Subject: Pool floor cleaner for our home range

Hello,

We sell equipment to owners of private pools and need a corded electric robot that cleans the pool floor by itself. It is for families who now vacuum by hand. We expect to sell 20,000 a year at a middle price, so cost matters, but returns for leaks would hurt us more.

Pools are up to 12 x 6 m and 3 m deep, with chlorinated water at 10 to 35 °C. One two-hour run should cover the floor. The robot should move at least 14 m³/h, keep back grains from 0.15 mm, and hold 3.5 litres of leaves and sand, about 1 kg wet. It must pass floor fittings 10 mm high and settle the right way up when dropped in. Owners must be able to empty it without tools.

Our control box stands 3.5 m back from the middle of a long side. It gives 24 V DC, 150 W, with 10 A for starts, through a keyed two-pin socket, and has the run timer. Everything in the water must be IP68 at 3 m. A child's 8.6 mm test finger must not reach anything driven by power.

The robot should weigh no more than 9 kg without its cable, and fit a storage space 550 long, 500 wide and 400 mm high with the cable attached and hung up beside it. People will drag it over the pool's edge by one handle while it is full of water, with up to 250 N, and will tug the cable with up to 100 N.

We do final assembly and leak testing ourselves. Our suppliers cover machining, castings, sheet metal, plastics, rubber, wire goods, electronics and cable assemblies.

Regards,
Product manager, pool equipment

**Design reasoning**

**What the pool asks for**

The governing cases are 3 m of water (29 kPa) on every seal, a 250 N haul on one handle, a blocked filter, and a wheel striking the wall, for which I allow 500 N. At 150 W and 24 V the supply gives about 6.3 A.

**Moving and sucking with one motor**

1. *The pump also drives the robot.* Driven wheels would need at least one more motor, gearing and sealed shafts. I let the pump's jet push the robot and leave all four wheels free. Reversing the motor reverses the robot.

2. *The pump lies lengthwise.* An upright pump with a turning outlet would stand on the filter at 116 mm. Its motor and propeller take about 196 mm, and the cable's strain relief and bend another 124: 436 mm against the 400 allowed. Lying down, the shaft carries a propeller at each end, facing opposed outlets. Suction holds the idle outlet's flap shut.

3. *Flow and thrust.* The 52 mm propellers have a 72 mm pitch. At 2,600 rpm that is 3.1 m/s through 20 cm², or 22 m³/h without slip. I expect 15.5 m³/h. Through the 22 cm² mouth this leaves at 2 m/s, so thrust is 4.3 kg/s x 2 m/s = 8.6 N. The outlets point 20° upward, which turns 3 N of it into a press on the floor and leaves 8 N for travel.

4. *Torque.* The working propeller takes an estimated 0.11 N·m, the idle one 0.13 and the seals 0.04: 0.28 of the motor's rated 0.30. Two 608 bearings carry the shaft. A spring preloads them with 40 N, above the propellers' thrust of 2 x 4 kPa x 21 cm² = 17 N.

**Keeping water out of the motor**

5. *One sealed pod holds motor and driver board*, so there is no wet connector. It is moulded in glass-filled PP. The O-rings are face seals: the cover's 3 mm cord is squeezed to 2.3, the caps' 2.5 mm cord to 1.9. Each shaft exit has two greased lip seals on a hard-chromed track.

6. *Heat.* About 55 W is lost. Gap filler and the 2 mm bed pass an estimated 1.5 W/K and the pod's air 1.1 W/K, so the can runs some 21 K above the water.

7. *The cable enters at the top* through a spiral gland, which only seals. A toothed clamp below it takes the pull, and gussets pass this on to the shell.

**Getting dirt in and keeping it**

8. *Two baskets sit over two inlets* in a belly pan 14 mm above the floor. Together they hold about 4.3 litres. Windows in walls and lids give 0.09 m² of mesh, so water crosses it at only about 5 cm/s. The inlet flaps are on the baskets, so the dirt comes out with them.

9. *The shell lifts off with the pod.* Two over-centre latches hold it, and ribs in the shell keep the basket lids down. The price is lifting about 4 kg to reach the dirt.

**Finding new floor without steering**

10. *One axle swings 5° each way* about an upright pin. Two fixed axles would send the robot back along its own track; a steering motor needs another seal. The wall knocks the axle over, and the robot leaves on a curve of 320 / tan 5° = 3.7 m radius. A 500 N hit bends the 6 mm pin with 500 N x 7.7 mm = 3.9 N·m, about 180 MPa, which cold-drawn 316 takes; the weaker ABS boss around it is still to be worked out.

11. *Wheels are 150 mm on a 320 mm wheelbase*, which leaves 170 mm between them for the latches. With the same gap, 200 mm wheels would make the robot 570 mm long. The solid 14 mm stainless axles, 0.9 kg together, are low ballast. Two foam blocks under the roof lift 1.8 N each before their own weight, so the robot should turn upright as it sinks.

**Making it, 20,000 a year**

- *Shell, base, handles, collars, outlet flaps, wheel faces, axle deck:* injection-moulded ABS. Side slides form the axle holes and outlet ends, so walls there need draft.
- *Baskets, lids, nozzles, wheel bodies:* moulded PP.
- *Pod parts, propellers, cable clamp:* moulded PP-GF30. The caps' bearing and seal seats are bored in one chucking.
- *Propeller guards:* moulded polycarbonate.
- *Latch links, levers, bushes, hub retainers:* moulded acetal, for sliding and springing.
- *Tyres and valve flaps:* compression-moulded EPDM and silicone.
- *Latch hooks:* stamped 301 spring strip.
- *Axles and pump shaft:* turned 316; the shaft is also milled, ground and chromed.
- *Float:* two moulded HDPE halves, each with its part of the cable's tube, welded together.
- *Buoyancy blocks:* closed-cell foam, foamed in a shut mould.
- *Filter mesh:* die-cut polyester; the PP of the baskets and lids is melted through it.
- *Flap and preload springs:* wound from stainless wire.
- *Driver board:* FR4, placed and soldered.
- *Bought:* motor, bearings, seals, gland, 12.8 m floating cable, plugs, knobs, pins and screws.

**Putting it together and opening it again**

1. Fit hooks, axles, kingpins, drain flaps and deck to the base, then wheels and baskets.
2. Slide the stator into the pod, press the armature onto the shaft, add the preload spring, and close both ends with caps.
3. Pour the filler, fit the board and push on the motor leads.
4. Bring the cable through gland and cover, clamp its sheath, plug it in, close the cover and leak-test the pod.
5. Fit propellers and guards.
6. Build up the shell, thread it over the cable's free end and screw the pod to it. Add the float.
7. Lower the shell, pin on the latch levers and wire the supply plug last.

Owners open two latches, lift off the shell and take out the baskets. A new cable or fuse is workshop work.

**Check against the brief**

- *12 x 6 m, 3 m deep:* to be tested. The far corner is 11.8 m from the box over the pool's edge and the cable is 12.8 m, but it floats, and the robot must pull it nearly straight. Left on the surface it would need 11.2 + 3 = 14.2 m; if the jet can't pull it down, it must be longer and its voltage drop reworked.
- *Floor covered in two hours:* to be tested. A 150 mm track at an estimated 0.2 m/s sweeps about 108 m²/h against 72 m², but the path is left to chance. Three sweeps at random would miss about 5% of the floor, so the reversals must be timed to do better.
- *14 m³/h:* to be tested; 15.5 expected.
- *0.15 mm grains:* to be tested. The mesh is 0.1 mm, but about a tenth of the flow enters by seams and vents, unfiltered; if grains come with it, those openings need mesh.
- *3.5 litres, 1 kg:* met, 4.3 litres; the baskets rest on the base.
- *10 mm fittings:* met for clearance, 12 mm under the drain flaps; whether the jet pushes the wheels over them is to be tested.
- *Settles the right way up:* to be tested.
- *Emptied without tools:* met.
- *24 V, 150 W, 10 A:* to be tested; I expect almost no power to spare.
- *10 to 35 °C:* to be tested. I expect the winding near 110 °C in the warmest water; it is class F.
- *Chlorinated water:* to be tested. The 301 hooks stay under load and chlorine ages acetal; whichever fails needs another material.
- *IP68 at 3 m:* to be tested on every pod, at 34 kPa. How long the shaft seals last needs an endurance run.
- *Test finger:* met. The outlet grid has six vanes, evenly spaced, for gaps of (55 - 6 x 1.4) / 7 = 6.7 mm; the widest gap in the propeller cage is 7.9. Five vanes 9.2 mm apart would leave 8.4 mm at the sides. That is only 0.2 mm under the finger, too little to guard a child's with thin PP vanes, so the sixth is worth the little flow it costs.
- *9 kg:* met by estimate, 8.1 kg.
- *550 x 500 x 400 mm:* met. 487 x 437 with the axle swung, 356 high over the bent cable.
- *250 N haul:* to be tested. As a plain beam the handle sees 250 N x 202 mm / 4 over about 800 mm³, or 16 MPa. If each latch carries half, a hook of 0.8 mm strip would reach about 900 MPa at the bolts. Even full-hard strip yields at about 965 MPa, too close for a base that could drop on someone's feet, so the full-hard strip is 1 mm thick, for 900 x 0.8² = 580 MPa, and the seam opens by about 0.6 mm. A 250 N pull square to the roof would also pry the shell about its far end and raise the stress to about 1,000 MPa, past yield, so the hooks need thicker strip with less lift unless tests rule such a pull out. The 1 mm strip is twice as stiff as the 0.8 mm, so the lever lifts it by only 0.9 mm, which pulls with 64 N; with a lift of 1.4 mm, shutting the latch would take about twice the force and stress the strip more than the haul does.
- *100 N on the cable:* to be tested.
- *Middle price:* not costed; this must be done before tooling is ordered.

The motor's torque has a margin of only 7%, on estimated loads, and none if a blocked filter raises the working propeller to 0.13 N·m too, so its current is still to be measured with all six vanes in place. If it is too high, the propellers need a finer pitch.

design.py (build123d, millimetres) builds the pieces and their assembly, and ends with product, the parts list, where each made piece names the folder of its shop programs. Its other words: bodies: what moves as one, the first standing still; joins: how the copies of a body hold; joints: a tree, each at 0 in the pose drawn; after: joints that move first; holds_by: the pair that keeps a setting, or hand, or load; stops: copies that meet at the end of a range; rolls: how it runs on the floor; springs: their two ends; cables: drawn only; order: each copy with the way it comes from, and how far; show: about six seconds of the product at work; comes_out: pulls right out; along: threaded on before the wire is fixed; bends: pressed aside as the other moves; in_place: wound, tied or threaded where it sits; limbs: a latch, tab or flap that bends as part of its piece; yearly: how many are made in a year; spec: the ratings, loads, sizes and flows of such a product; drives: what moves each axis; tools: tool points with their payload. Part 1 of 3:

FILE: design.py
"""Corded, jet-driven pool floor robot. X runs along travel, Y across, Z up."""
import math
from functools import cache

from build123d import *


# Body
WALL = 3
CROWN, ROOF_R = 220, 790                      # the roof is a sphere
SIDE, SIDE_DRAFT = 181, 1.5                   # half width at the upper seam
CHEEK_DRAFT = 2                               # the base's cheeks and the latch bay between them
TUB, TUB_DRAFT = 156, 0.6                     # half width in the wheel wells
NOSE, BOW_R = 221, 445                        # half length at the lower seam, and the bow of the ends in plan
WAIST, WAIST_Z, EAVE_Z = 9, 150, 190          # the ends lean in to the waist and flare out to the eaves
SEAM_LOW, SEAM_HIGH, SEAM_FROM, SEAM_TO = 95, 143, 68, 194
FLOOR, CHIN = 30, 20                          # underside of the base, and how far its ends tuck in
ARCH_X, ARCH_Z, ARCH_R, ARCH_TAPER = 184, 21, 143.5, 15
WING_TOP, WING_R, WING_SLOPE, WING_BLEND = 227, 320, 18, 50
BOSS_TOP, BOSS_R, BOSS_HOLE = 232, 23.5, 28.6   # the gland passes through the hole
HOOD_OUT, HOOD_R, HOOD_Z = 198, 154, 121      # the ball-shaped hood over each latch
BROW_OUT, BROW_BOW, BROW_TOP, BROW_R, BROW_SLOPE = 192, 200, 184, 85, 10
SLOTS, SLOT_PITCH, SLOT_W, SLOT_TOP, SLOT_BOW = 5, 5, 2.6, 183.6, 1650
VENTS, FIN_VENT, VENT_D = [(191, 85), (0, 172)], (140, 163), 3.5
BAY, BAY_FLOOR = 31, 168                      # latch bay: half width and floor
REVEAL = 0.8                                  # the shadow line at the seam
LIP_H, LIP_Y = 4, 146                         # the base's lip in the shell's ends
HOLD_DOWNS = [20, 112]                        # ribs over the basket lids

# Handles
FOOT_X, FOOT_Y, FOOT_Z, HANDLE_LEAN = 116, 101, 196, 30
HANDLE_RISE, LEG_LEAN, HANDLE_CORNER, HANDLE_BOW = 77, 11, 38, 420
HANDLE_W, HANDLE_T, HANDLE_SEAM, HANDLE_WALL = 28, 19, 3, 2.5
POCKET_L, POCKET_W = 36, 26

# Outlets: a runs along the jet from the ball's centre, h upward square to it
BALL_X, BALL_Z, JET_RISE = 158, 170, 20
RECESS_BACK, RECESS_FLOOR, RECESS_HALF, RECESS_SPLAY, RECESS_DRAFT = -21, -42, 57, 0.18, 0.275
PORT_D = 54
BALL_R, BALL_FLAT, BALL_BACK = 34, 32, -10
MOUTH, MOUTH_R, MOUTH_TOP, JET_D = 30, 32, 20.5, 55
COLLAR_R, COLLAR_FRONT, COLLAR_FLAT, COLLAR_PCD, PIVOT_BORE = 37.6, 6.5, 35, 80, 5.3
VANES, VANE_PITCH, VANE_T, VANE_A = 6, 8.06, 1.2, 15   # keep fingers from the propeller
FLAP_R, FLAP_T, FLAP_TOP = 31, 2.5, 22.3
HINGE_A, HINGE_H, HINGE_PIN, HINGE_SPAN = 32.8, 25.5, 2, 28
WIRE, COIL_R, COILS, COIL_PITCH, SPRING_LEGS, SPRING_PRELOAD = 0.5, 1.5, 24, 0.6, (4.5, 8), 60
KNOB_D, KNOB_H, INSERT_L = 27, 14, 5
AIM, AIM_RANGE = 12, 15

# Latches, as (y, z)
LINK_PIN, LEVER_PIN, NOSE_BAR = (186.5, 138), (186.5, 104), (190, 120)
PIN_GRIP, PIN_PLAY = 0.05, 0.3                # holes for pressed and for turning pins
LATCH_PIN, NOSE_R, LINK_HALF, LEVER_HALF, LEVER_CHEEK = 3, 3, 27, 23.6, 3.6
HOOK_T, HOOK_W, HOOK_BEND, HOOK_LEG, HOOK_LIP = 1, 38, 3.3, 14, 5   # the lifted lever swings out under the lip
HOOK_PRELOAD = 0.9                            # how far the nose lifts the hook: the pins' play takes 0.3, the rest pulls with 64 N
HOOK_SUNK = 0.8                               # so much of it is drawn; for the rest the free arm is bent lower than it sits
HOOK_BOLT_X, HOOK_BOLT_UP, HOOK_BOLT_HOLE, NUT_TRAP, TRAP_DEPTH = 9, 7, 4.5, 9.1, 6
LEG_R, LEG_T = 4.3, 3
HORN_X, HORN_T, HORN_TOP, HORN_STOP = 21.7, 2.6, 15, (2.5, 11.5)   # from the link's pin
TAIL_T, TAIL_ROOT, TAIL_TOP = 1.6, 4.5, 16.5  # from the link's pin
PIP_UP, PIP_X, DETENT, DETENT_AT = 14.3, 26.9, 0.5, 40   # the open latch rests at 50 degrees
EAR_BACK, EAR_TOP = 8.6, 11                   # from the lever's pin

# Wheels: z runs outward from the thrust washer on the axle's shoulder
WHEELBASE, WHEEL_R, SHOULDER = 320, 75, 170
TYRE_IN, TYRE_CROWN, TYRE_OUT, TYRE_IN_R, TYRE_OUT_R = 2, 27, 43, 69, 71
SCALLOPS, SCALLOP_W, SCALLOP_L, SCALLOP_R, SCALLOP_IN_R = 15, 22, 21, 66.3, 67
RIM_R, RIM_WALL, SPOKES, RIM_FLANGE, TYRE_STRETCH = 63.5, 2.5, 10, 1.5, 1.4
TYRE_KEY_W, TYRE_KEY_H, TYRE_KEY_END = 2.5, 3, 34
FACE_R, FACE_TOP, FACE_DISH, FACE_WALL, PADS = 60.9, 44, 11, 2, 4
FACE_SEAT, BEAD_Z, BEAD, GATE_R = 35.5, 38.5, 0.55, 20
RETAINER_D, RETAINER_TOP = 34, 35.5
AXLE_D, JOURNAL_D, JOURNAL_L, BUSH_D = 14, 12, 25, 16
END_D, END_L = 10.5, 2.5                      # takes the hub screw's pull
AXLE_TAP, AXLE_DRILL, SWING = 18, 23, 5
THRUST_D, THRUST_T = 18, 1                    # DIN 988 washer between shoulder and bush
KINGPIN_D, KINGPIN_L, KINGPIN_Z, PIVOT_HOLE = 6, 40, 43.5, 6.2   # takes 500 N when the wheels hit a wall
BULKHEAD_X, DECK_Z, DECK_POST_Y, DECK_RIM, DECK_RIB_X = 137, 85, 80, 8, 145
DECK_POSTS = [(x, s * DECK_POST_Y) for x in (BULKHEAD_X + 1, 184) for s in (1, -1)]   # on both sides of the axle, since the suction lifts the deck

# Water way
PAN_Z, PAN_L, PAN_W = 14, 226, 176
INLET_X, INLET_TOP, CHIMNEY_L, CHIMNEY_W = 82, 58, 156, 42
DRAIN_X = 27
PORT_L, PORT_W, PORT_OFF = 140, 20, 4
VALVE_L, VALVE_W, VALVE_T, PEG_OFF, PEG_PITCH, PEG_D = 152, 38, 2, -13, 58, 4
BASKET_X, BASKET_Z, BASKET_H, BASKET_L, BASKET_W, BASKET_WALL, BASKET_DRAFT = 70.5, 33, 75, 282, 124, 2, 3
BASKET_RIM, MESH_T = 3, 0.3
LID_SKIRT, LID_PLAY, LID_RIB, LID_PITCH = 8, 0.2, 6, 66
CATCH_Y, CATCH_SPAN, CATCH_W, BARB = 90, 44, 16, 0.8
WINDOWS, WINDOW_PITCH, WINDOW_W, WINDOW_Z = 4, 64, 57, (12, 64)
FOAM_Y, FOAM_Z, FOAM_L, FOAM_W, FOAM_POST_X = 115, 172, 150, 38, 52

# Motor pod, from the middle of the pump shaft
PUMP_Z = 162
POD_WALL, POD_END, POD_BORE, POD_PCD = 2.5, 74, 65, 79
BED_D, BED_END = 60.4, 52                     # a ring round each end of the motor's can dams the filler
BED_WALL, FILLER = 2, 0.7                     # the can sheds its heat through both
TRAY_L, TRAY_W, TRAY_R, TRAY_H, TRAY_WALL = 92, 156, 22, 38, 3.5
COVER_SEAT, COVER_Z, GROOVE_W, COVER_CORD = 36, 40.3, 3.8, 3
COVER_SCREWS = [(sx * x, sy * y) for x, y in ((20, 84.5), (52.5, 42)) for sx in (1, -1) for sy in (1, -1)]
LUG_D, LUG_TOP, COVER_RIB = 9, 45.8, 9.5      # the ribs keep the rim on its O-ring between the screws
CLAMP_L, CLAMP_H, CLAMP_T, CLAMP_BOSS, CLAMP_SLIT, CLAMP_SCREW = 29, 10, 3, 10, 0.8, 10.5
CLAMP_TOP, SHEATH_END = 55, 44
MOUNT_X, MOUNT_Y, MOUNT_Z = 36, 87, 30
CAP_T, CAP_R, CAP_NOSE, GUARD_PCD = 3, 38, 88, 84
CAP_CORD, CAP_GROOVE_D, CAP_GROOVE = 2.5, 71.6, 1.9   # face seal, ISO 3601-2: squeezed 24 %
BEARING_X, BEARING_BORE, BEARING_D, BEARING_W, BEARING_GRIP = 64, 8, 22, 7, 0.09   # 608
SEAL_X, SEAL_D, SEAL_W = 71.5, 19, 7          # lip seal 8 x 19 x 7
CAN_D, CAN_HALF, CAN_PLAY, CAN_WALL = 60, 58, 0.4, 3.5
STACK, MAGNET_GAP = (-42, 18), 24             # the magnets are as long as the armature's stack
AIR_X, AIR_L, AIR_Z = -33, 16, (3, 12)        # the air inlets are short along the can, whose wall carries the magnets' flux there
ARMATURE_BORE, ARMATURE_HALF = 9, 54
SHAFT_D, SHOULDER_D, LAND_D, LAND = 8.97, 12, 9.03, (-16, -8)   # the armature slides on and is tight on the short land only: 9 kN
CHROME = 0.015
SLIDE_D = BEARING_BORE - 0.01                 # the +X bearing's seat, along which the spring pushes its inner ring
TRACK_D = SLIDE_D - 2 * CHROME                # 7.99 once chromed, so that the bearing passes over it
SEAT_D, SEAT_FLAT, SEAT_END = 6, 2.5, 116.5
PRELOAD_WIRE, PRELOAD_D, PRELOAD_COILS, PRELOAD_FREE = 1.4, 11.6, 2.5, 13.2   # 40 N on both bearings, twice the propellers' thrust
PROP_X, PROP_L, PROP_D, PROP_PITCH, BLADES, PROP_HUB = 105, 14, 52, 72, 3, 13
SHAFT_END, DUCT_D, DUCT_X = 128, 55, 101
GUARD_FOOT, GUARD_R, GUARD_WALL, GUARD_BARS = POD_END + CAP_T, 35.6, 2.4, 20
BOARD_L, BOARD_W, BOARD_T, BOARD_Y, BOARD_Z, BOARD_CORNER = 78, 40, 1.6, 53, 5.5, 14
GAP_PAD, GAP_PAD_AT = (38, 28, 3.5), (2, -3.5)
BOARD_HOLES = [(-34.5, -15.5), (34.5, -15.5), (0, 15.5)]
SOCKETS, SOCKET_PITCH, PLUG_TOP = [(-22, -12), (26, -4)], 3.96, 16.5   # JST VH: supply, motor
LEAD_D, LEAD_Z, LEAD_BEND = 2.6, 34.3, 8.2
TAB_X, TAB_Y, TAB, TAB_TOP, RECEPTACLE = 36, 20, (4.8, 0.8), 17.5, (11, 26)   # DIN 46244 tabs, inside the can's outline
GLAND_THREAD, GLAND_AF, GLAND_H, NECK_D, NECK_TOP = 20, 24, 95, 27.8, 70.3   # M20 x 1.5

# Cable and float
CABLE_D, CABLE_BEND, CABLE_HEADING, CABLE_DIP = 10, 30, 42, 42
FLOAT_D, FLOAT_L, FLOAT_END, FLOAT_WALL, FLOAT_GAP = 66, 100, 38, 2, 30
SPIGOT_D, SPIGOT_L = 12.6, 5.5

SIDES = (1, -1)
CORNERS = [(1, 1), (1, -1), (-1, 1), (-1, -1)]
HALF_TURNS = [Rot(0, 0, 0), Rot(0, 0, 180)]
OUTLET = Pos(BALL_X, 0, BALL_Z) * Rot(0, -JET_RISE, 0)
HANDLE = Pos(FOOT_X, 0, FOOT_Z) * Rot(0, HANDLE_LEAN, 0)


def tan(angle):
    return math.tan(math.radians(angle))


def polar(r, angle):
    return r * math.cos(math.radians(angle)), r * math.sin(math.radians(angle))


def outline(points):
    """A face through the points; a point with a third entry is the middle of an arc."""
    with BuildSketch() as face:
        with BuildLine():
            ring = [*points, points[0]]
            for k, point in enumerate(points):
                if len(point) == 3:
                    continue
                if len(ring[k + 1]) == 3:
                    ThreePointArc(point, ring[k + 1][:2], ring[k + 2])
                else:
                    Line(point, ring[k + 1])
        make_face()
    return face.sketch


def turned(points, axis="Z"):
    """A body of revolution from (radius, height) points; its seam lies on -Y or below."""
    plane, about = {"Z": (Plane((0, 0, 0), (0, -1, 0), (-1, 0, 0)), Axis.Z), "X": (Plane((0, 0, 0), (0, -1, 0), (0, 0, 1)), Axis.X),
                    "Y": (Plane((0, 0, 0), (0, 0, -1), (1, 0, 0)), Axis.Y)}[axis]
    with BuildPart() as body:
        revolve(plane * outline(points), about)
    return body.part


def prism(points, axis, start, end):
    """An outline drawn along an axis: (y, z) along X, (x, z) along Y, (x, y) along Z."""
    plane = {"X": Plane.YZ.offset(start), "Y": Plane.XZ.offset(-start), "Z": Plane.XY.offset(start)}[axis]
    with BuildPart() as body:
        extrude(plane * outline(points), end - start, dir=getattr(Axis, axis).direction)
    return body.part


def post(d, start, end, draft=0.6, axis="Z"):
    """A round boss or pin, d across at start, that narrows toward end."""
    return turned([(0, start), (d / 2, start), (d / 2 - abs(end - start) * tan(draft), end), (0, end)], axis)


def ring(bore, outside, low, high, axis="Z"):
    return turned([(bore / 2, low), (outside / 2, low), (outside / 2, high), (bore / 2, high)], axis)


def slab(length, width, start, end, draft=0.6, corner=0):
    """A rectangle at height start that narrows toward end."""
    less = abs(end - start) * tan(draft)
    with BuildPart() as body:
        for z, inset in ((start, 0), (end, less)):
            with BuildSketch(Plane.XY.offset(z)):
                if corner:
                    RectangleRounded(length - 2 * inset, width - 2 * inset, corner - inset)
                else:
                    Rectangle(length - 2 * inset, width - 2 * inset)
        loft(ruled=True)
    return body.part


def block(length, width, low, high):
    return Solid.make_box(length, width, high - low, Plane((-length / 2, -width / 2, low)))


def rib(a, b, tip, tip_z, root_z, draft=0.55):
    """An upright rib from a to b that grows from its tip's thickness toward its root."""
    a, b = Vector(a), Vector(b)
    way = math.degrees(math.atan2(b.Y - a.Y, b.X - a.X))
    return Pos((a + b) / 2) * Rot(0, 0, way) * slab((b - a).length, tip, tip_z, root_z, -draft)


def both(shape):
    """The shape, and its copy at the other end or side of the robot."""
    return [turn * shape for turn in HALF_TURNS]


def four(shape):
    return both(shape) + both(shape.mirror(Plane.XZ))


def around(shape, count, axis="Z", first=0):
    return [shape.rotate(getattr(Axis, axis), first + k * 360 / count) for k in range(count)]


def nearest(shape, x, y, z):
    """The edges next to a point and to its mirror images in the four quarters."""
    return list(dict.fromkeys(shape.edges().sort_by_distance((sx * x, sy * y, z))[0] for sx, sy in CORNERS))


def tub_y(z):
    return TUB + (z - SEAM_HIGH) * tan(TUB_DRAFT)


def between_sides(half, draft):
    """All between two side planes that are 2 x half apart at the upper seam and lean in going up."""
    low, high = half + (SEAM_HIGH + 20) * tan(draft), half - (260 - SEAM_HIGH) * tan(draft)
    return prism([(-low, -20), (low, -20), (high, 260), (-high, 260)], "X", -260, 260)


def bowed(profile):
    """All between the two bowed ends; profile: (how far in from the nose, z)."""
    points = [(BOW_R - p[0], *p[1:]) for p in profile]
    end = Pos(NOSE - BOW_R, 0) * turned([(0, profile[0][1]), *points, (0, profile[-1][1])])
    return end & Rot(0, 0, 180) * end


def end_wall(inset):
    """The shell's end walls behind the fins."""
    return bowed([(inset - 1, 20), (inset, SEAM_LOW + LIP_H + 2), (WAIST + inset, WAIST_Z), (WAIST + inset + 1.5, 250)])


def eaves():
    """The shell's ends as they show: in to the waist, out to the eaves."""
    return bowed([(-1, 20), (0, SEAM_LOW + LIP_H + 2), (WAIST, WAIST_Z), (WAIST - 2, 172, "arc"), (-2, EAVE_Z + 3), (-2, 260)])


def below_seam():
    half = [(SEAM_FROM, SEAM_HIGH), (SEAM_TO, SEAM_LOW), (300, SEAM_LOW), (300, -60)]
    return prism([*half, *[(-x, z) for x, z in reversed(half)]], "Y", -300, 300)


@cache
def wheel_arch(inset=0):
    """The room of one wheel: a cone that opens outward from the wall of its well."""
    radius = lambda y: ARCH_R + inset + (y - SIDE) * tan(ARCH_TAPER)
    cone = Pos(ARCH_X, 0, ARCH_Z) * turned([(0, 140), (radius(140), 140), (radius(SIDE + 4), SIDE + 4), (radius(SIDE + 4), 300), (0, 300)], "Y")
    return cone - between_sides(TUB - inset, -TUB_DRAFT)


def recess(inset):
    """The hollow in which an outlet sits."""
    back, front = RECESS_BACK - inset, 110
    half = lambda a, h: RECESS_HALF + 1.05 * inset + RECESS_SPLAY * a + RECESS_DRAFT * h
    with BuildPart() as room:
        for h in (RECESS_FLOOR - inset, 70):
            with BuildSketch(Plane.XY.offset(h)):
                Polygon((back, -half(back, h)), (front, -half(front, h)), (front, half(front, h)), (back, half(back, h)), align=None)
        loft(ruled=True)
        fillet([e for e in room.faces().sort_by(Axis.X)[0].edges() if abs(e.center().Y) > 1], 10 + inset)
    return OUTLET * room.part


def handle_pocket(inset):
    """The seat of a handle's foot, open upward."""
    rise, spread = 24, 24 * tan(HANDLE_LEAN + 3)
    with BuildPart() as room:
        with BuildSketch(Plane.XY.offset(-inset)):
            RectangleRounded(POCKET_L + 2 * inset, POCKET_W + 2 * inset, 10 + inset)
        with BuildSketch(Plane.XY.offset(rise)):
            with Locations((-spread / 2, 0)):
                RectangleRounded(POCKET_L + 2 * inset + spread + 2, POCKET_W + 2 * inset + 4, 12 + inset)
        loft(ruled=True)
    return HANDLE * Pos(0, FOOT_Y) * room.part


def hood(inset):
    """The bulge over a latch, with its brow."""
    crest = lambda y: BROW_R - 1.05 * inset + (BROW_OUT - y) * tan(BROW_SLOPE)
    arch = Pos(0, 0, BROW_TOP - BROW_R) * turned([(0, 170), (crest(170), 170), (crest(210), 210), (0, 210)], "Y")
    with BuildPart() as bulge:
        add(Pos(0, BROW_OUT - BROW_BOW) * post(2 * (BROW_BOW - inset + 1), 130, 200, 1) & arch)
        if not inset:
            fillet(bulge.edges().sort_by_distance((0, BROW_OUT, BROW_TOP))[0], 2)
        add(Pos(0, HOOD_OUT - HOOD_R + 2, HOOD_Z) * Solid.make_sphere(HOOD_R - inset) & arch)
        split(bisect_by=Plane.XY.offset(SEAM_HIGH - 4))
    return bulge.part


@cache
def hull(inset=0):
    """The shell as a solid, set in by inset; it reaches below the seam."""
    wing_r = lambda y: WING_R - 1.05 * inset + (y - SIDE + 2) * tan(WING_SLOPE)
    wing = Pos(0, 0, WING_TOP - WING_R) * turned([(0, 100), (wing_r(100), 100), (wing_r(200), 200), (0, 200)], "Y")
    boss_r, boss_top = BOSS_R - 0.41 * inset, BOSS_TOP - inset
    with BuildPart() as form:
        with Locations((0, 0, CROWN - ROOF_R)):
            Sphere(ROOF_R - inset, rotation=(90, 0, -90))
        add(both(wing))
        add(block(480, 390, 20, 260), mode=Mode.INTERSECT)
        fillet(nearest(form, 0, 126, CROWN - 12), WING_BLEND + inset)
        add(turned([(0, boss_top - 25), (boss_r + 25, boss_top - 25), (boss_r, boss_top), (0, boss_top)]))
        add(between_sides(SIDE - inset, SIDE_DRAFT), mode=Mode.INTERSECT)
        add(end_wall(inset) if inset else eaves(), mode=Mode.INTERSECT)
        if not inset:
            fillet(nearest(form, 0, SIDE, WING_TOP), 2)
            fillet(nearest(form, 0, BOSS_R, BOSS_TOP) + nearest(form, 0, BOSS_R + 13, CROWN), 2.5)
            fillet(nearest(form, NOSE, 0, EAVE_Z), 1.5)
        add(both(hood(inset)))
        add(both(recess(inset)), mode=Mode.SUBTRACT)
        if not inset:
            fillet(nearest(form, BALL_X + 15, RECESS_HALF + 10, EAVE_Z + 8), 1.2)
        add(four(handle_pocket(inset)), mode=Mode.SUBTRACT)
    return form.part


def port(d, y=0, h=0):
    """A hole through a recess's leaning back wall, bevelled so that the mould's halves can meet in it."""
    middle = OUTLET * Pos(RECESS_BACK - WALL / 2, y, h)
    with BuildPart() as bevel:
        extrude(Pos(0, 0, -6) * middle * Face(Wire.make_circle(d / 2 + 0.15, Plane.YZ)), 12, dir=(0, 0, 1))
        add(middle * post(d, -WALL, WALL, 0, "X"))
    return bevel.part


def collar_screws():
    return [polar(COLLAR_PCD / 2, 45 + 90 * k) for k in range(4)]


@cache
def eave_slots():
    """The slots between the fins under one eave, and the two vents among them."""
    first, grow = SLOT_BOW + SLOT_W / 2, 25 * tan(0.7)
    rings = [Pos(0, 0, SLOT_TOP - SLOT_BOW) * turned([(r - SLOT_W + grow, 165), (r - grow, 165), (r + grow, 225), (r - SLOT_W - grow, 225)], "X")
             for r in (first - k * SLOT_PITCH for k in range(SLOTS))]
    with BuildPart() as slots:
        add(rings)
        add(prism([(160, -SIDE + 4.5), (230, -SIDE + 3.5), (230, SIDE - 3.5), (160, SIDE - 4.5)], "Z", 140, 200), mode=Mode.INTERSECT)
        add(end_wall(1.1), mode=Mode.SUBTRACT)
        for x, half in ((160, RECESS_HALF + 0.7), (230, RECESS_HALF - 0.3)):   # a land beside the recess
            with BuildSketch(Plane.YZ.offset(x)):
                Polygon((-half, WAIST_Z), (half, WAIST_Z), (half + 14, EAVE_Z), (-half - 14, EAVE_Z), align=None)
        loft(ruled=True, mode=Mode.SUBTRACT)
        add([Pos(0, s * FIN_VENT[0], FIN_VENT[1]) * post(VENT_D, 183, 200, -0.6, "X") for s in SIDES])
    return slots.part


def latch_stops():
    """Beside a lug, in the hood: the pad that stops the link's horn, and the bead behind which its pip holds the latch open."""
    (y, z), (stop_y, stop_z), wall = LINK_PIN, HORN_STOP, LINK_HALF + 0.6
    pad = prism([(y + stop_y + 0.04, z + stop_z), (200, z + stop_z), (200, 175), (y + stop_y - 0.22, 175)], "X", 0, wall)
    crest, middle = PIP_X - DETENT + 0.05, y - polar(PIP_UP, DETENT_AT)[1]
    flank = 0.3 + (wall - crest) / tan(25)
    with BuildPart() as bead:
        extrude(Pos(0, middle, SEAM_HIGH) * outline([(crest, -0.3), (wall, -flank), (wall, flank), (crest, 0.3)]), 75, dir=(0, 0, 1), taper=-0.55)
    return [pad & rib((HORN_X, 150), (HORN_X, 215), HORN_T, z, 230), bead.part]


def shell_walls():
    """Walls that meet the base's rim, lugs for a latch, and ribs that guide the shell and hold the baskets down: one quarter."""
    well = prism([(tub_y(90), 90), (tub_y(230), 230), (tub_y(90) - 3.2, 230), (tub_y(90) - 1.9, 90)], "X", 96, 210)
    lug_y, lug_z = LINK_PIN
    lug = prism([(BAY_FLOOR - 2, 230), (BAY_FLOOR - 1, SEAM_HIGH), (lug_y - 7, SEAM_HIGH), (lug_y - 4.4, lug_z - 1), (lug_y, lug_z - 4.5, "arc"),
                 (lug_y + 4.4, lug_z - 1), (lug_y + 6, SEAM_HIGH), (210, SEAM_HIGH), (210, 230)], "X", 20, 40)
    lug &= rib((LINK_HALF + 1.7, 150), (LINK_HALF + 1.7, 215), 2.5, lug_z - 5, 230, 0.5)
    # the side wall runs on behind the hood to the lug, and shuts the hood off from the pump's suction
    inner, high = SIDE - WALL, BROW_TOP - SEAM_HIGH
    cheek = prism([(inner, SEAM_HIGH), (inner + 2.2, SEAM_HIGH), (inner + 2.6, BROW_TOP), (inner - high * tan(SIDE_DRAFT), BROW_TOP)], "X", LINK_HALF + 1.5, SEAM_FROM + 2)
    walls = [well, cheek, *latch_stops(), rib((97, TUB - 2), (89.5, SIDE + 1), 2.2, 125, 230), rib((-1, BAY_FLOOR - 1.5), (LINK_HALF + 2.8, BAY_FLOOR - 1.5), 2.2, SEAM_HIGH, 230)]
    lid_top = BASKET_Z + BASKET_H + BASKET_WALL + 0.5
    guides = []
    for x, wall in zip(HOLD_DOWNS, (BAY_FLOOR, TUB)):
        seam = SEAM_HIGH - max(0, x - SEAM_FROM - 3) * (SEAM_HIGH - SEAM_LOW) / (SEAM_TO - SEAM_FROM)
        side = [(136, lid_top), (wall - 8, lid_top), (wall - WALL - 0.6, seam), (wall - 1.5, seam), (wall - 1.5, 230), (134, 230)]
        guides.append(prism(side, "X", x - 5, x + 5) & rib((x, 130), (x, wall), 1.8, lid_top, 230))
    return walls, lug, guides


def roof_boss(x, y, z, pilot=3.4):
    """A screw boss that hangs from the roof, and its pilot hole."""
    under = CROWN - ROOF_R + math.sqrt((ROOF_R - WALL) ** 2 - x * x - y * y)
    return Pos(x, y) * post(8.4, z, under + 1.2, -0.6), Pos(x, y) * post(pilot + 0.1, z, under - 0.5, 0.5)


def make_shell(drilled=True):
    walls, lug, guides = shell_walls()
    inside = hull(WALL / 2)
    bosses, pilots = zip(roof_boss(MOUNT_X, MOUNT_Y, PUMP_Z + MOUNT_Z), roof_boss(FOAM_POST_X, FOAM_Y, FOAM_Z))
    fittings = [*((wall & inside) - below_seam() for wall in walls), *(guide & inside for guide in guides), *bosses,
                (lug & inside) + (lug & block(2 * BAY + 4, 420, 100, SEAM_HIGH - 1))]
    foot = (HANDLE * Pos(0, FOOT_Y - 0.5, -WALL / 2)).position
    drain = (OUTLET * Pos(RECESS_BACK + 5, 28, RECESS_FLOOR)).position
    ports = [port(PORT_D), *(port(3.9, y, h) for y, h in collar_screws())]
    with BuildPart() as shell:
        add(hull())
        add([hull(WALL), below_seam()], mode=Mode.SUBTRACT)
        add(four(wheel_arch()), mode=Mode.SUBTRACT)
        add(four(Part() + fittings))
        add([*both(eave_slots()), post(BOSS_HOLE, BOSS_TOP - WALL - 1, BOSS_TOP + 1, 0),
             *(vent for x, y in VENTS for vent in (four if x else both)(Pos(x, y) * post(VENT_D, 180 if x else 215, 235, 0)))], mode=Mode.SUBTRACT)
        # rebate for the base's lip, outlet ports, pilots, handle screws, drains of the recesses and the latch pins
        add([bowed([(1.4, SEAM_LOW - 1), (1.55, SEAM_LOW + LIP_H + 0.4)]) & block(500, 2 * LIP_Y + 1, 0, 150) - block(380, 400, 0, 150),
             *(copy for hole in ports for copy in both(hole)), *(copy for pilot in pilots for copy in four(pilot)),
             *four(Pos(foot) * post(6.2, -5, 5, 0)), *four(Pos(drain) * post(3, -6, 3, 0))], mode=Mode.SUBTRACT)
        if drilled:
            add(both(Pos(0, *LINK_PIN) * post(LATCH_PIN + PIN_PLAY, -BAY, BAY, 0, "X")), mode=Mode.SUBTRACT)
    return shell.part


@cache
def tub(inset=0):
    """The base as a solid, set in by inset; it reaches above the seam."""
    bay_floor = lambda z: BAY_FLOOR - inset + (z - SEAM_HIGH) * tan(CHEEK_DRAFT)
    bay = prism([(-BAY - inset - 2.3, 10), (BAY + inset + 2.3, 10), (BAY + inset - 0.3, 160), (-BAY - inset + 0.3, 160)], "Y", 150, 200)
    bay &= prism([(bay_floor(10), 10), (200, 10), (200, 160), (bay_floor(160), 160)], "X", -50, 50)
    chin = [(CHIN + 1.12 * inset + 2.8, FLOOR - 5), (6.5 + 1.04 * inset, 60, "arc"), (inset + 0.4, 86), (inset - 1.2, 160)]
    pan_l, pan_w = PAN_L - 0.83 * inset, PAN_W - 0.83 * inset
    with BuildPart() as form:
        add(between_sides(SIDE - inset, -CHEEK_DRAFT))
        add(bowed(chin), mode=Mode.INTERSECT)
        split(bisect_by=Plane.XY.offset(FLOOR + inset))
        add(four(wheel_arch(inset)), mode=Mode.SUBTRACT)
        add(both(bay), mode=Mode.SUBTRACT)
        # belly pan and the open inlet chimneys that rise from it into the baskets
        add(slab(pan_l, pan_w, PAN_Z + inset, FLOOR + inset + 1, -45, 8))
        grow = 2 * (inset - WALL)
        chimney = slab(CHIMNEY_W + grow, CHIMNEY_L + grow, INLET_TOP - WALL - 0.2, PAN_Z - 1, -1, 2 + inset)
        add(both(Pos(INLET_X, 0) * chimney), mode=Mode.SUBTRACT)
    return form.part


def valve_seats():
    """Where the four rubber flaps sit, two in the baskets and two under the pan: z points away from the seat, x toward the free edge."""
    return [*reversed(both(Pos(INLET_X, 0, INLET_TOP))), *both(Pos(DRAIN_X, 0, PAN_Z) * Rot(180, 0, 0))]


def valve_holes():
    """A flap's port and the holes for its pegs."""
    return [Pos(PORT_OFF, 0) * slab(PORT_W, PORT_L, -WALL - 0.1, 1, 0, 4), *(Pos(PEG_OFF, k * PEG_PITCH) * post(PEG_D, -WALL - 0.1, 1, 0) for k in (-1, 0, 1))]


def hook_place():
    """The latch hook's frame on the +Y side: on the floor of the bay, level with the hook's underside."""
    y, z = NOSE_BAR
    under = Pos(0, y, z) * Rot(-CHEEK_DRAFT, 0, 0) * Pos(0, 0, NOSE_R - HOOK_SUNK)
    return under * Pos(0, -hook_reach(), 0)


def hook_reach():
    """From the floor of the bay to the middle of the lever's nose."""
    y, z = NOSE_BAR
    return (y - BAY_FLOOR - (z - SEAM_HIGH) * tan(CHEEK_DRAFT)) * math.cos(math.radians(CHEEK_DRAFT))


def hook_bolts():
    return [hook_place() * Pos(s * HOOK_BOLT_X, 0, HOOK_T + HOOK_BEND + HOOK_BOLT_UP) * Rot(-90, 0, 0) for s in SIDES]


def hook_holes():
    return [Pos(bolt.position) * post(4.6, -WALL - 1, 1, 0, "Y") for bolt in hook_bolts()]


def nut_traps():
    """Ribs inside the +Y wall that take the hook's moment and keep its nuts from turning."""
    top = hook_bolts()[0].position.Z + 4.5
    places = [bolt * HOOK_BOLT_X + side * NUT_TRAP / 2 for bolt in SIDES for side in SIDES]
    edge = BAY_FLOOR - WALL - TRAP_DEPTH
    face = prism([(edge, top), (BAY_FLOOR - 1, top), (BAY_FLOOR - WALL - 3, FLOOR + 2), (edge - 2, FLOOR + 2)], "X", -BAY, BAY)
    return [rib((x, edge - 4), (x, BAY_FLOOR), 1.6, top, FLOOR + 2) & face for x in places]


def bay_ledges():
    """At the top of the +Y bay: the hook is set against one, so it can't ride up on its bolts, and two meet the shell's lug walls."""
    leg = HOOK_T + HOOK_BEND + HOOK_LEG
    stop = hook_place() * block(HOOK_W, 3, leg, leg + 6) & below_seam()
    side = prism([(LINK_HALF + 1, BAY_FLOOR - 1), (BAY + 1, BAY_FLOOR - 1), (BAY + 1, SIDE - 1.8), (LINK_HALF + 1, SIDE - 1.8)], "Z", SEAM_HIGH - 2.5, SEAM_HIGH)
    return [stop, side, side.mirror(Plane.YZ)]


def axle_seat(end, grow=0, start=TUB - 6, stop=TUB + 12, draft=-0.6):
    """The hole for an axle in the +Y wall, or with grow its collar: round at -X, a slot at +X, where the axle swings."""
    play = 2 * (TUB + 8) * tan(SWING) if end > 0 else 0
    with BuildPart() as seat:
        for y, more in ((start, 0), (stop, -2 * (stop - start) * tan(draft))):
            with BuildSketch(Plane.XZ.offset(-y)):
                with Locations((end * WHEELBASE / 2, WHEEL_R)):
                    d = AXLE_D + 0.2 + 2 * grow + more
                    SlotOverall(d + play, d) if play else Circle(d / 2)
        loft(ruled=True)
    return seat.part


def make_base():
    inside = tub(WALL / 2)
    lip = bowed([(1.7, SEAM_LOW - 1), (1.8, SEAM_LOW + LIP_H)]) & block(500, 2 * LIP_Y, 0, 150)
    axle_x, under_axle = WHEELBASE / 2, WHEEL_R - AXLE_D / 2 - 0.2
    deck_posts = [Pos(x, y) for x, y in DECK_POSTS]
    with BuildPart() as base:
        add(tub() & Pos(0, 0, -REVEAL) * below_seam())
        add(tub(REVEAL) & below_seam())
        add(lip)
        add(tub(WALL), mode=Mode.SUBTRACT)
        # bulkheads that wall off the axles, a boss for each kingpin on a web from bulkhead to end wall, and posts for the deck
        add(both(rib((BULKHEAD_X, -TUB), (BULKHEAD_X, TUB), 1.8, DECK_Z, FLOOR) & inside))
        add(both(rib((BULKHEAD_X, 0), (NOSE, 0), 1.8, under_axle - 1, FLOOR) & inside))
        add(both(rib((axle_x, -25), (axle_x, 25), 1.8, under_axle - 3, FLOOR + 1)))
        add([*both(Pos(axle_x, 0) * post(2 * KINGPIN_D, under_axle, FLOOR + 1, -0.6)), *(at * post(8.4, DECK_Z, FLOOR + 1, -0.6) for at in deck_posts)])
        r = KINGPIN_D / 2 - PIN_GRIP
        seat = turned([(0, KINGPIN_Z), (r, KINGPIN_Z), (r, under_axle - 0.5), (r + 0.5, under_axle), (0, under_axle)])
        add([*both(Pos(axle_x, 0) * seat), *both(Pos(axle_x, 0) * post(7, FLOOR, KINGPIN_Z - 2.5))], mode=Mode.SUBTRACT)
        add([at * hole for at in deck_posts for hole in (post(3.5, DECK_Z, DECK_Z - 18, 0.5), post(4.6, FLOOR, DECK_Z - 20))], mode=Mode.SUBTRACT)
        for end in SIDES:
            collar, hole = axle_seat(end, 2.5, TUB - 2, TUB + 6, 1), axle_seat(end)
            add([collar, collar.mirror(Plane.XZ)])
            add([hole, hole.mirror(Plane.XZ)], mode=Mode.SUBTRACT)
        add([at * hole for at in valve_seats()[2:] for hole in valve_holes()], mode=Mode.SUBTRACT)
        add([copy for fitting in (*nut_traps(), *bay_ledges()) for copy in both(fitting)])
        add([copy for hole in hook_holes() for copy in both(hole)], mode=Mode.SUBTRACT)
        add([Pos(axle_x, s * 60) * post(5, FLOOR - 1, FLOOR + WALL + 1, 0) for s in SIDES], mode=Mode.SUBTRACT)   # drains under the deck
        add([Pos(-BULKHEAD_X, s * 60) * slab(6, 8, DECK_Z + 1, FLOOR + WALL, 1) for s in SIDES], mode=Mode.SUBTRACT)   # limber gaps
    return base.part


def deck_form(inset):
    """The base's inside over the swinging axle, set in by inset."""
    end = bowed([(WALL + 0.75 + inset, 0), (WALL + 0.45 + inset, DECK_RIM)])
    return end & Pos(0, 0, -DECK_Z) * between_sides(TUB - WALL - 0.2 - inset, -TUB_DRAFT)


def make_axle_deck():
    """Shuts the swinging axle's slots off from the pump's suction; its rim lies close along the base's walls."""
    with BuildPart() as deck:
        add(deck_form(0))
        add(deck_form(2) & block(500, 500, POD_WALL, DECK_RIM), mode=Mode.SUBTRACT)
        add(rib((DECK_RIB_X, -TUB), (DECK_RIB_X, TUB), 1.6, DECK_RIM, POD_WALL, 1) & deck_form(1))   # keeps the open edge down on the bulkhead
        split(bisect_by=Plane((BULKHEAD_X - 4, 0, 0), z_dir=(1, 0, -tan(1))))
        with Locations(DECK_POSTS):
            Cylinder(2.3, 10, mode=Mode.SUBTRACT)
    return deck.part


def handle_path():
    """The middle line of a handle, in its own leaning plane."""
    leg_y, leg_z = polar(1, LEG_LEAN)
    bow_centre = Vector(0, 0, HANDLE_RISE - HANDLE_BOW)
    start, way, inward = Vector(0, FOOT_Y, 0), Vector(0, -leg_z, leg_y), Vector(0, -leg_y, -leg_z)
    offset = start + inward * HANDLE_CORNER - bow_centre
    leg = -offset.dot(way) + math.sqrt(offset.dot(way) ** 2 - offset.length ** 2 + (HANDLE_BOW - HANDLE_CORNER) ** 2)
    knee = start + way * leg
    shoulder = bow_centre + (knee + inward * HANDLE_CORNER - bow_centre).normalized() * HANDLE_BOW
    flip = lambda p: Vector(0, -p.Y, p.Z)
    with BuildLine() as path:
        Line(start - way * 6, knee)
        TangentArc(knee, shoulder, tangent=way)
        ThreePointArc(shoulder, (0, 0, HANDLE_RISE), flip(shoulder))
        TangentArc(flip(knee), flip(shoulder), tangent=flip(way))
        Line(flip(knee), flip(start - way * 6))
    return path.wire(), Plane(start - way * 6, (1, 0, 0), way)


def handle_bar(half_section):
    """A section (across, outward), given by one half, swept over the handle and cut off at its feet."""
    path, plane = handle_path()
    with BuildPart() as bar:
        sweep(plane * outline([*half_section, *[(-t, n) for t, n in reversed(half_section)]]), path)
        split(bisect_by=Plane.XY)
    return bar.part


def handle_channel(inset=0, more=0):
    """The trough under the handle's cap, set in by inset and run on by more past the seam."""
    flare = 4 / (HANDLE_T / 2 + HANDLE_SEAM)
    return handle_bar([(HANDLE_W / 2 - 4 - 0.73 * inset, inset - HANDLE_T / 2), (HANDLE_W / 2 - 1.05 * inset + flare * more, HANDLE_SEAM + more)])


def make_handle():
    with BuildPart() as handle:
        add(handle_channel())
        add(handle_channel(HANDLE_WALL, 1) & block(60, 300, WALL, 100), mode=Mode.SUBTRACT)
        # screw bosses in the feet
        add(both(Pos(0, FOOT_Y - 0.5) * post(8.4, 0, 15)))
        add(both(rib((0, FOOT_Y - 9), (0, FOOT_Y - 3), 1.8, 12, 1) & handle_channel(1)))
        add(both(Pos(0, FOOT_Y - 0.5) * post(3.5, 0, 15, 0.5)), mode=Mode.SUBTRACT)
        add(post(2.6, HANDLE_RISE + HANDLE_SEAM, HANDLE_RISE - HANDLE_T / 2 + 1, -0.6))   # gate post under the cap
    return handle.part


def make_handle_cap():
    edge, top, seam = HANDLE_W / 2 - 0.6, HANDLE_T / 2, HANDLE_SEAM
    tongue = HANDLE_W / 2 - 1.05 * HANDLE_WALL - 0.15
    with BuildPart() as cap:
        add(handle_bar([(edge, seam), (edge - 0.6, seam + 2), (edge - 5.4, top)]))
        # tongue that locates it for welding
        add(handle_bar([(tongue - 0.5, seam - 1.5), (tongue, seam)]) & block(60, 300, WALL + 1, 100))
        add(handle_bar([(tongue - 1.6, seam - 2), (tongue - 2.2, seam + 2), (edge - 6.4, top - HANDLE_WALL)]), mode=Mode.SUBTRACT)
    return cap.part


def collar_bore(start=RECESS_BACK - 1):
    with BuildPart() as bore:
        add(post(2 * BALL_R + 0.4, start, COLLAR_FRONT + 1, -0.55, "X"))
        add(prism([(-40, -50), (40, -50), (40, BALL_FLAT + 0.42), (-40, BALL_FLAT - 0.32)], "Y", -50, 50), mode=Mode.INTERSECT)
    return bore.part


def make_outlet_collar():
    flange = RECESS_BACK + 2.5
    with BuildPart() as collar:
        add(post(2 * COLLAR_R + 0.5, RECESS_BACK, COLLAR_FRONT, 0.6, "X"))
        add(prism([(-40, -50), (40, -50), (40, COLLAR_FLAT - 0.37), (-40, COLLAR_FLAT + 0.37)], "Y", -50, 50), mode=Mode.INTERSECT)
        fillet(collar.faces().sort_by(Axis.X)[-1].edges(), 1.8)
        with BuildSketch(Plane.YZ.offset(RECESS_BACK)) as plate:
            RegularPolygon(COLLAR_R + 2.4, 8, major_radius=False, rotation=22.5)
            fillet(plate.vertices(), 6)
        extrude(amount=flange - RECESS_BACK)
        for y, h in collar_screws():   # screw bosses
            add(Pos(0, y, h) * post(7.4, RECESS_BACK, RECESS_BACK + 13, 0.6, "X"))
            add(Pos(0, y, h) * post(2.9, RECESS_BACK, RECESS_BACK + 11.5, 0.5, "X"), mode=Mode.SUBTRACT)
        add(collar_bore(), mode=Mode.SUBTRACT)
        Cylinder(PIVOT_BORE / 2, 100, mode=Mode.SUBTRACT)
    return collar.part


def nozzle_bore():
    """The jet's way through the ball, with a flat top under the knob's insert."""
    with BuildPart() as bore:
        add(post(60.6, BALL_BACK - 0.1, MOUTH - 2.5, 3.4, "X"))
        add(prism([(-20, -50), (40, -50), (40, BALL_FLAT - INSERT_L - 0.7), (-20, BALL_FLAT - INSERT_L + 0.1)], "Y", -50, 50), mode=Mode.INTERSECT)
    return bore.part


def mouth_bore():
    return post(JET_D, MOUTH - 2.5, MOUTH + 1, 0, "X") & block(100, 100, -50, MOUTH_TOP)


def nozzle_vanes():
    """A grid just inside the mouth."""
    across = [((-40, y), (40, y)) for y in ((k - (VANES - 1) / 2) * VANE_PITCH for k in range(VANES))]
    return [Rot(0, 90, 0) * rib(a, b, VANE_T, VANE_A, MOUTH - 2.5) & post(JET_D + 3.5, 0, MOUTH, 0, "X") for a, b in (*across, ((3, -40), (3, 40)))]


def make_nozzle(drilled=True):
    on_ball = lambda a: (math.sqrt(BALL_R ** 2 - a * a), a)
    with BuildPart() as nozzle:
        add(turned([(0, BALL_BACK), on_ball(BALL_BACK), (BALL_R, 0, "arc"), on_ball(15), (MOUTH_R - 1.5, MOUTH - 9), (MOUTH_R, MOUTH - 8),
                    (MOUTH_R, MOUTH - 0.8), (MOUTH_R - 0.8, MOUTH), (0, MOUTH)], "X"))
        add(block(80, 80, BALL_FLAT, 50), mode=Mode.SUBTRACT)
        add(nozzle_bore(), mode=Mode.SUBTRACT)
        add(mouth_bore(), mode=Mode.SUBTRACT)
        add(nozzle_vanes())
        lug = [(MOUTH - 1, HINGE_H - 2.8), (HINGE_A, HINGE_H - 2.8), (HINGE_A + 2.8, HINGE_H, "arc"), (HINGE_A, HINGE_H + 2.8), (MOUTH - 1, HINGE_H + 2.8)]
        add([prism(lug, "Y", s * (HINGE_SPAN / 2 - 3), s * HINGE_SPAN / 2) for s in SIDES])
        if drilled:
            add(Pos(HINGE_A, 0, HINGE_H) * post(HINGE_PIN - PIN_GRIP, -20, 20, 0, "Y"), mode=Mode.SUBTRACT)
        add(post(6, 20, 40, 0), mode=Mode.SUBTRACT)        # the knob's insert
        add(post(5 - PIN_GRIP, -40, -20, 0), mode=Mode.SUBTRACT)   # the pivot pin
    return nozzle.part


def make_outlet_flap():
    with BuildPart() as flap:
        with BuildSketch(Plane.YZ.offset(MOUTH)) as plate:
            Circle(FLAP_R)
            with Locations((0, FLAP_TOP + 20)):
                Rectangle(80, 40, mode=Mode.SUBTRACT)
            fillet(plate.vertices().group_by(Axis.Y)[-1], 10)
        extrude(amount=FLAP_T)
        chamfer(flap.faces().sort_by(Axis.X)[-1].edges(), 0.8)
        knuckle = [(MOUTH + 0.3, FLAP_TOP - 3), (MOUTH + FLAP_T, FLAP_TOP - 3), (HINGE_A + 2.5, HINGE_H - 2), (HINGE_A + 2.5, HINGE_H),
                   (HINGE_A, HINGE_H + 2.5, "arc"), (MOUTH + 0.3, HINGE_H)]
        add([prism(knuckle, "Y", s * (HINGE_SPAN / 2 - 6.3), s * (HINGE_SPAN / 2 - 3.3)) for s in SIDES])
        add(Pos(HINGE_A, 0, HINGE_H) * post(HINGE_PIN + PIN_PLAY, -20, 20, 0, "Y"), mode=Mode.SUBTRACT)
    return flap.part


def spring_legs():
    """For the flap spring's upper and lower leg: its tip, and where it leaves the coil."""
    legs = []
    for up, length, face in zip(SIDES, SPRING_LEGS, (MOUTH, MOUTH + FLAP_T)):
        reach, back = math.hypot(length, COIL_R), face + WIRE / 2 - HINGE_A
        leaves = math.degrees(math.acos(back / reach) - math.atan2(length, COIL_R))
        y = up * COILS * COIL_PITCH / 2
        a, h = polar(COIL_R, up * leaves)
        legs.append((Vector(HINGE_A + back, y, HINGE_H + up * math.sqrt(reach ** 2 - back ** 2)), Vector(HINGE_A + a, y, HINGE_H + h)))
    return legs


def make_flap_spring():
    half = COILS * COIL_PITCH / 2 + WIRE / 2 + 0.05
    with BuildPart() as spring:
        add(Pos(HINGE_A, 0, HINGE_H) * turned([(COIL_R - WIRE / 2, -half), (COIL_R + WIRE / 2 + 0.02, -half), (COIL_R + WIRE / 2 + 0.02, half), (COIL_R - WIRE / 2, half)], "Y"))
        for tip, root in spring_legs():
            add(Solid.make_cylinder(WIRE / 2, (root - tip).length - 0.3, Plane(tip, z_dir=root - tip)))
    return spring.part

def link_top():
    """Over the link's pin, in the hood: a horn that stops the link upright, and a spring tail whose pip holds the latch open."""
    (stop_y, stop_z), inner, start = HORN_STOP, LINK_HALF - LEG_T, HORN_X - HORN_T / 2
    horn = [(-LEG_R, 0), (5, 0), (5, TAIL_ROOT), (stop_y + 0.04, stop_z - 0.5), (stop_y, HORN_TOP), (0, HORN_TOP), (-LEG_R + 0.3, TAIL_ROOT)]
    boss = [(3, -LEG_R - 0.05), (0, -LEG_R), (-LEG_R, 0, "arc"), (0, LEG_R), (3, LEG_R + 0.05)]
    tail = [(-3.5, 0), (3.5, 0), (3.5, TAIL_ROOT), (2.1, TAIL_TOP), (-2.1, TAIL_TOP), (-3.5, TAIL_ROOT)]
    with BuildPart() as top:
        add([prism(boss, "X", start, inner), prism(horn, "X", start, start + HORN_T), prism(tail, "X", inner, inner + TAIL_T)])
        add(Pos(0, 0, PIP_UP) * post(4, inner + TAIL_T, PIP_X, 48, "X"))
    return Pos(0, *LINK_PIN) * top.part


def make_latch_link():
    (y, top), (_, low) = LINK_PIN, LEVER_PIN
    toe = [(y - LEG_R, low - EAR_BACK), (y - 2, low - EAR_BACK - 0.1)]   # stops the lever at 90 degrees
    leg = [(y - LEG_R, top), *toe, (y + 1.5, low - 4), (y + 3.5, low - 2.5, "arc"), (y + LEG_R, low), (y + 5, top - 8), (y + 5, top + TAIL_ROOT), (y, top + TAIL_ROOT), (y - 3, top + 3.1, "arc")]
    plate = [(LINK_HALF - 1, top + TAIL_ROOT), (LINK_HALF - 1, top - 8), (HOOK_W / 2, top - 8), (HOOK_W / 2, top - 11)]
    with BuildPart() as link:
        add([prism(leg, "X", s * (LINK_HALF - LEG_T), s * LINK_HALF) for s in SIDES])
        add(prism([*plate, *[(-x, z) for x, z in reversed(plate)]], "Y", y + 2.5, y + 5))
        add([link_top(), link_top().mirror(Plane.YZ)])
        add([Pos(0, y, z) * post(LATCH_PIN - 2 * PIN_GRIP, -40, 40, 0, "X") for z in (top, low)], mode=Mode.SUBTRACT)
    return link.part


def lever_web():
    """The outer line of the lever's cross bar and paddle, as (y, z)."""
    y, z = LEVER_PIN
    return [(y + 7.5, z + 4), (y + 7.5, z - 6), (y - 1, z - 12), (y + 3.5, z - 35)]


def make_latch_lever():
    (y, z), (nose_y, nose_z), web = LEVER_PIN, NOSE_BAR, lever_web()
    back = [(y + 0.7, z - 35.5), (y - 4.2, z - 10.6), (y + 4.6, z - 4.5), (y + 4.6, z + 4)]
    ear = [(y - EAR_BACK, z + EAR_TOP), (y - EAR_BACK, z + LEG_R), (y - LEG_R - 0.3, z + LEG_R), (y - LEG_R - 0.3, z + EAR_TOP)]
    cheek = [web[0], (nose_y + 4, nose_z), (nose_y, nose_z + 4, "arc"), (nose_y - 4, nose_z), (y - 4, z + EAR_TOP + 1), *ear[:2], (y - 4.2, z), back[1], web[2], web[1]]
    heel_y, between = BAY_FLOOR + (z - 22 - SEAM_HIGH) * tan(CHEEK_DRAFT), 2 * (LEVER_HALF - LEVER_CHEEK)
    with BuildPart() as lever:
        add(prism([*web, *back], "X", -LEVER_HALF, LEVER_HALF))
        fillet(lever.edges().sort_by_distance((0, *web[3]))[0], 1.8)
        with BuildSketch(Plane.XZ.offset(-y)):
            with Locations((0, z)):
                RectangleRounded(2 * LEVER_HALF, 70, 10)
        extrude(amount=30, both=True, mode=Mode.INTERSECT)
        add(prism(cheek, "X", -LEVER_HALF, LEVER_HALF) - Pos(0, y + 8, z) * Rot(90, 0, 0) * slab(between, 60, 0, 20, -0.8))
        fillet([lever.edges().sort_by_distance((0, *bend))[0] for bend in web[1:3]], 5)
        # the nose is cored from behind, and the heel stops the shut lever on the base
        add(Pos(0, nose_y, nose_z) * post(2 * NOSE_R, -LEVER_HALF + 1, LEVER_HALF - 1, 0, "X"))
        add(Pos(0, nose_y - 2) * block(between - 0.8, 5, nose_z - 1, nose_z + 1), mode=Mode.SUBTRACT)
        add(Pos(0, 0, z - 20) * Rot(90, 0, 0) * slab(3, 8, -(y - 1), -heel_y - 0.14, 1))
        # an ear behind each leg of the link keeps the lever from folding back
        add([prism(ear, "X", s * LEVER_HALF, s * (LEVER_HALF + LEG_T)) for s in SIDES])
        add(Pos(0, y, z) * post(LATCH_PIN + PIN_PLAY, -40, 40, 0, "X"), mode=Mode.SUBTRACT)
    return lever.part


def make_latch_hook():
    """A spring strip: a leg bolted to the base, an arm, and a lip over the lever's nose."""
    t, r, reach = HOOK_T, HOOK_BEND, hook_reach()
    bend = lambda y, z, radius, angle: (y + polar(radius, angle)[0], z + polar(radius, angle)[1], "arc")
    root, top = t + r, t + r + HOOK_LEG
    section = [(0, top), (0, root), bend(root, root, root, 225), (root, 0), (reach, 0), bend(reach, -r, r, 45), (reach + r, -r), (reach + r, -r - HOOK_LIP),
               (reach + root, -r - HOOK_LIP), (reach + root, -r), bend(reach, -r, root, 45), (reach, t), (root, t), bend(root, root, r, 225), (t, root), (t, top)]
    with BuildPart() as hook:
        add(prism(section, "X", -HOOK_W / 2, HOOK_W / 2))
        add([Pos(s * HOOK_BOLT_X, 0, root + HOOK_BOLT_UP) * post(HOOK_BOLT_HOLE, -1, 2, 0, "Y") for s in SIDES], mode=Mode.SUBTRACT)
    return hook.part


def rim_line(less=0):
    """The tyre's bed between the rim's two flanges, as (r, z)."""
    bed, flange = RIM_R - less, RIM_R - less + RIM_FLANGE
    return [(flange, TYRE_IN), (flange, TYRE_IN + 2), (bed, TYRE_IN + 2.4), (bed, TYRE_OUT - 3.2), (flange, TYRE_OUT - 2.8), (flange, TYRE_OUT - 2)]


def tyre_keys(low, less=0):
    """Two keys across the tyre's bed, or their grooves."""
    return both(Pos(RIM_R - less + TYRE_KEY_H / 2 - 0.5, 0) * block(TYRE_KEY_H + 1, TYRE_KEY_W, low, TYRE_KEY_END))


def bead_line(play):
    """The bead on the face's skirt, or with play its groove in the rim, downward as (r, z)."""
    r = FACE_R + play
    return [(r, BEAD_Z + 0.4 + play), (r + BEAD, BEAD_Z + 0.4 + play), (r + BEAD, BEAD_Z - 0.4 - play), (r - 0.1, BEAD_Z - 1.8)]


def make_wheel_body():
    inner, hub, hub_top = RIM_R - RIM_WALL, BUSH_D / 2, JOURNAL_L - 0.5
    with BuildPart() as wheel:
        add(turned([*rim_line(), (RIM_R, TYRE_OUT), (inner + 0.1, TYRE_OUT), *bead_line(0.1), (inner - 0.05, FACE_SEAT), (inner - 2.2, FACE_SEAT), (hub + 3, hub_top), (hub, hub_top), (hub + 0.2, 2.3),
                    (hub + 2.7, 2.3), (hub + 3, hub_top - 2.4), (inner - 0.2, FACE_SEAT - 2.2), (inner + 0.2, TYRE_IN)]))
        spoke = prism([(hub + 2, 4), (inner + 1, 4), (inner + 1, FACE_SEAT - 1), (hub + 2, hub_top - 1)], "Y", -5, 5)
        add(around(spoke & rib((0, 0), (RIM_R, 0), 1.4, 4, FACE_TOP), SPOKES))
        add(tyre_keys(TYRE_IN + 2))
    return wheel.part


def face_pad(inset):
    """One of the swept pads that stand in the dish, set in by inset."""
    with BuildSketch() as plan:
        add(outline([polar(25, 0), (*polar(42, 12), "arc"), polar(62, 21), (*polar(63, 45), "arc"), polar(62, 69), (*polar(38, 47), "arc")]))
        fillet(plan.vertices().sort_by_distance((0, 0))[0], 0.6)
    top, face = FACE_TOP - 0.6 - inset, plan.face()
    grown = lambda by: Face(face.outer_wire().offset_2d(by))
    with BuildPart() as pad:
        loft([Pos(0, 0, top) * grown(2.2 - inset), Pos(0, 0, top - 14) * grown(4.6 - inset)], ruled=True)
    return pad.part


@cache
def dish(inset=0):
    """All that lies behind the wheel face's front, set in by inset."""
    hole, low, top, edge = RETAINER_D / 2 + 0.5, FACE_TOP - FACE_DISH - inset, FACE_TOP - inset, FACE_R - inset
    rim = [(edge + 0.2, 20), (edge - 0.1, top - 1.4), (edge - 1.4, top - 0.4)] if inset else [(edge - 3, 20), (edge - 3, FACE_SEAT), (edge - 0.2, FACE_SEAT), *reversed(bead_line(0)), (edge - 0.1, top - 0.8), (edge - 1.8, top)]
    with BuildPart() as form:
        add(turned([(0, 20), *rim, (hole, low), (0, low)]))
        add([pad & post(2 * edge - 4, 20, 50, 0) for pad in around(face_pad(inset), PADS)])
    return form.part


def make_wheel_face():
    with BuildPart() as face:
        add(dish())
        add([dish(FACE_WALL), ring(2 * FACE_R - 8, 2 * FACE_R + 8, 10, FACE_SEAT), post(RETAINER_D + 1, 10, 50, 0)], mode=Mode.SUBTRACT)
        add(Pos(GATE_R, 0) * post(3, FACE_TOP - FACE_DISH - FACE_WALL, FACE_TOP - FACE_DISH, -2))   # gate pad
    return face.part


def scallop(edge, inward):
    """A notch in the tread that starts at one edge of the tyre, without its floor."""
    tip = edge + inward * SCALLOP_L
    return prism([(-SCALLOP_W / 2, edge), (-5, tip - inward * 3.5), (0, tip, "arc"), (5, tip - inward * 3.5), (SCALLOP_W / 2, edge)], "X", RIM_R, WHEEL_R + 2)


def make_tyre():
    """A crowned tread with two staggered rows of scallops: deep at the outer edge, shallow at the inner."""
    shoulder = lambda r, z: (WHEEL_R - (WHEEL_R - r) / 4, (TYRE_CROWN + z) / 2, "arc")
    outer, inner = (TYRE_OUT_R, TYRE_OUT - 1), (TYRE_IN_R, TYRE_IN + 1)
    tread = [(TYRE_OUT_R - 1, TYRE_OUT), outer, shoulder(*outer), (WHEEL_R, TYRE_CROWN), shoulder(*inner), inner, (TYRE_IN_R - 2.5, TYRE_IN)]
    with BuildPart() as tyre:
        add(turned([*rim_line(TYRE_STRETCH), (RIM_R - TYRE_STRETCH + RIM_FLANGE, TYRE_OUT), *tread]))
        add(tyre_keys(TYRE_IN, TYRE_STRETCH), mode=Mode.SUBTRACT)
        for edge, inward, floor_r, first in ((TYRE_OUT + 1, -1, SCALLOP_R, 0), (TYRE_IN - 1, 1, SCALLOP_IN_R, 180 / SCALLOPS)):
            past = edge + inward * (SCALLOP_L + 1)
            floor = turned([(0, edge - inward), (floor_r, edge - inward), (WHEEL_R - 3.4, (edge + past) / 2), (WHEEL_R - 1, past), (0, past)])
            add(around(scallop(edge, inward) - floor, SCALLOPS, first=first), mode=Mode.SUBTRACT)
    return tyre.part


def make_wheel_bush():
    """Runs wet on the axle's journal."""
    bore, top = JOURNAL_D / 2 + 0.1, JOURNAL_L - 0.5
    with BuildPart() as bush:
        add(turned([(bore + 0.7, 0.3), (BUSH_D / 2 + 3, 0.3), (BUSH_D / 2 + 3, 2.3), (BUSH_D / 2 + 0.22, 2.3), (BUSH_D / 2 + 0.025, top - 0.5), (BUSH_D / 2 - 0.4, top),
                    (bore, top), (bore + 0.21, 0.8)]))
    return bush.part


def make_hub_retainer():
    r, bore, top, seat = RETAINER_D / 2, END_D / 2 + 0.1, RETAINER_TOP, JOURNAL_L + END_L - 0.1
    with BuildPart() as retainer:
        add(turned([(bore, JOURNAL_L), (9.2, JOURNAL_L), (9.35, top - 2.5), (r, top - 2.5), (r, top - 0.4), (r - 1.4, top + 0.8, "arc"), (r - 2.8, top),
                    (6.85, top), (6.7, seat), (bore, seat)]))
    return retainer.part


def make_axle():
    step, end, r, j, e = SHOULDER + JOURNAL_L, SHOULDER + JOURNAL_L + END_L, AXLE_D / 2, JOURNAL_D / 2, END_D / 2
    shoulder = SHOULDER - THRUST_T
    half = [(r, shoulder - 0.3), (r - 0.3, shoulder), (j, shoulder), (j, step - 0.3), (j - 0.3, step), (e, step), (e, end - 0.3), (e - 0.3, end), (4, end), (4, end - AXLE_TAP),
            (3.4, end - AXLE_TAP), (3.4, end - AXLE_DRILL), (0, end - AXLE_DRILL - 3.4 * tan(31))]
    with BuildPart() as axle:
        add(turned([*half, *[(x, -z) for x, z in reversed(half)]], "Y"))
        Cylinder(PIVOT_HOLE / 2, 2 * AXLE_D, mode=Mode.SUBTRACT)
    return axle.part


def float_form(inset):
    r, end, half = FLOAT_D / 2 - inset, FLOAT_END / 2 - 0.6 * inset, FLOAT_L / 2 - inset
    with BuildPart() as form:
        add(turned([(0, 0), (r, 0), (r - 3.4, half / 2, "arc"), (end, half), (0, half)]))
        fillet(form.edges().group_by(Axis.Z)[-1], 6 - inset)
    return form.part
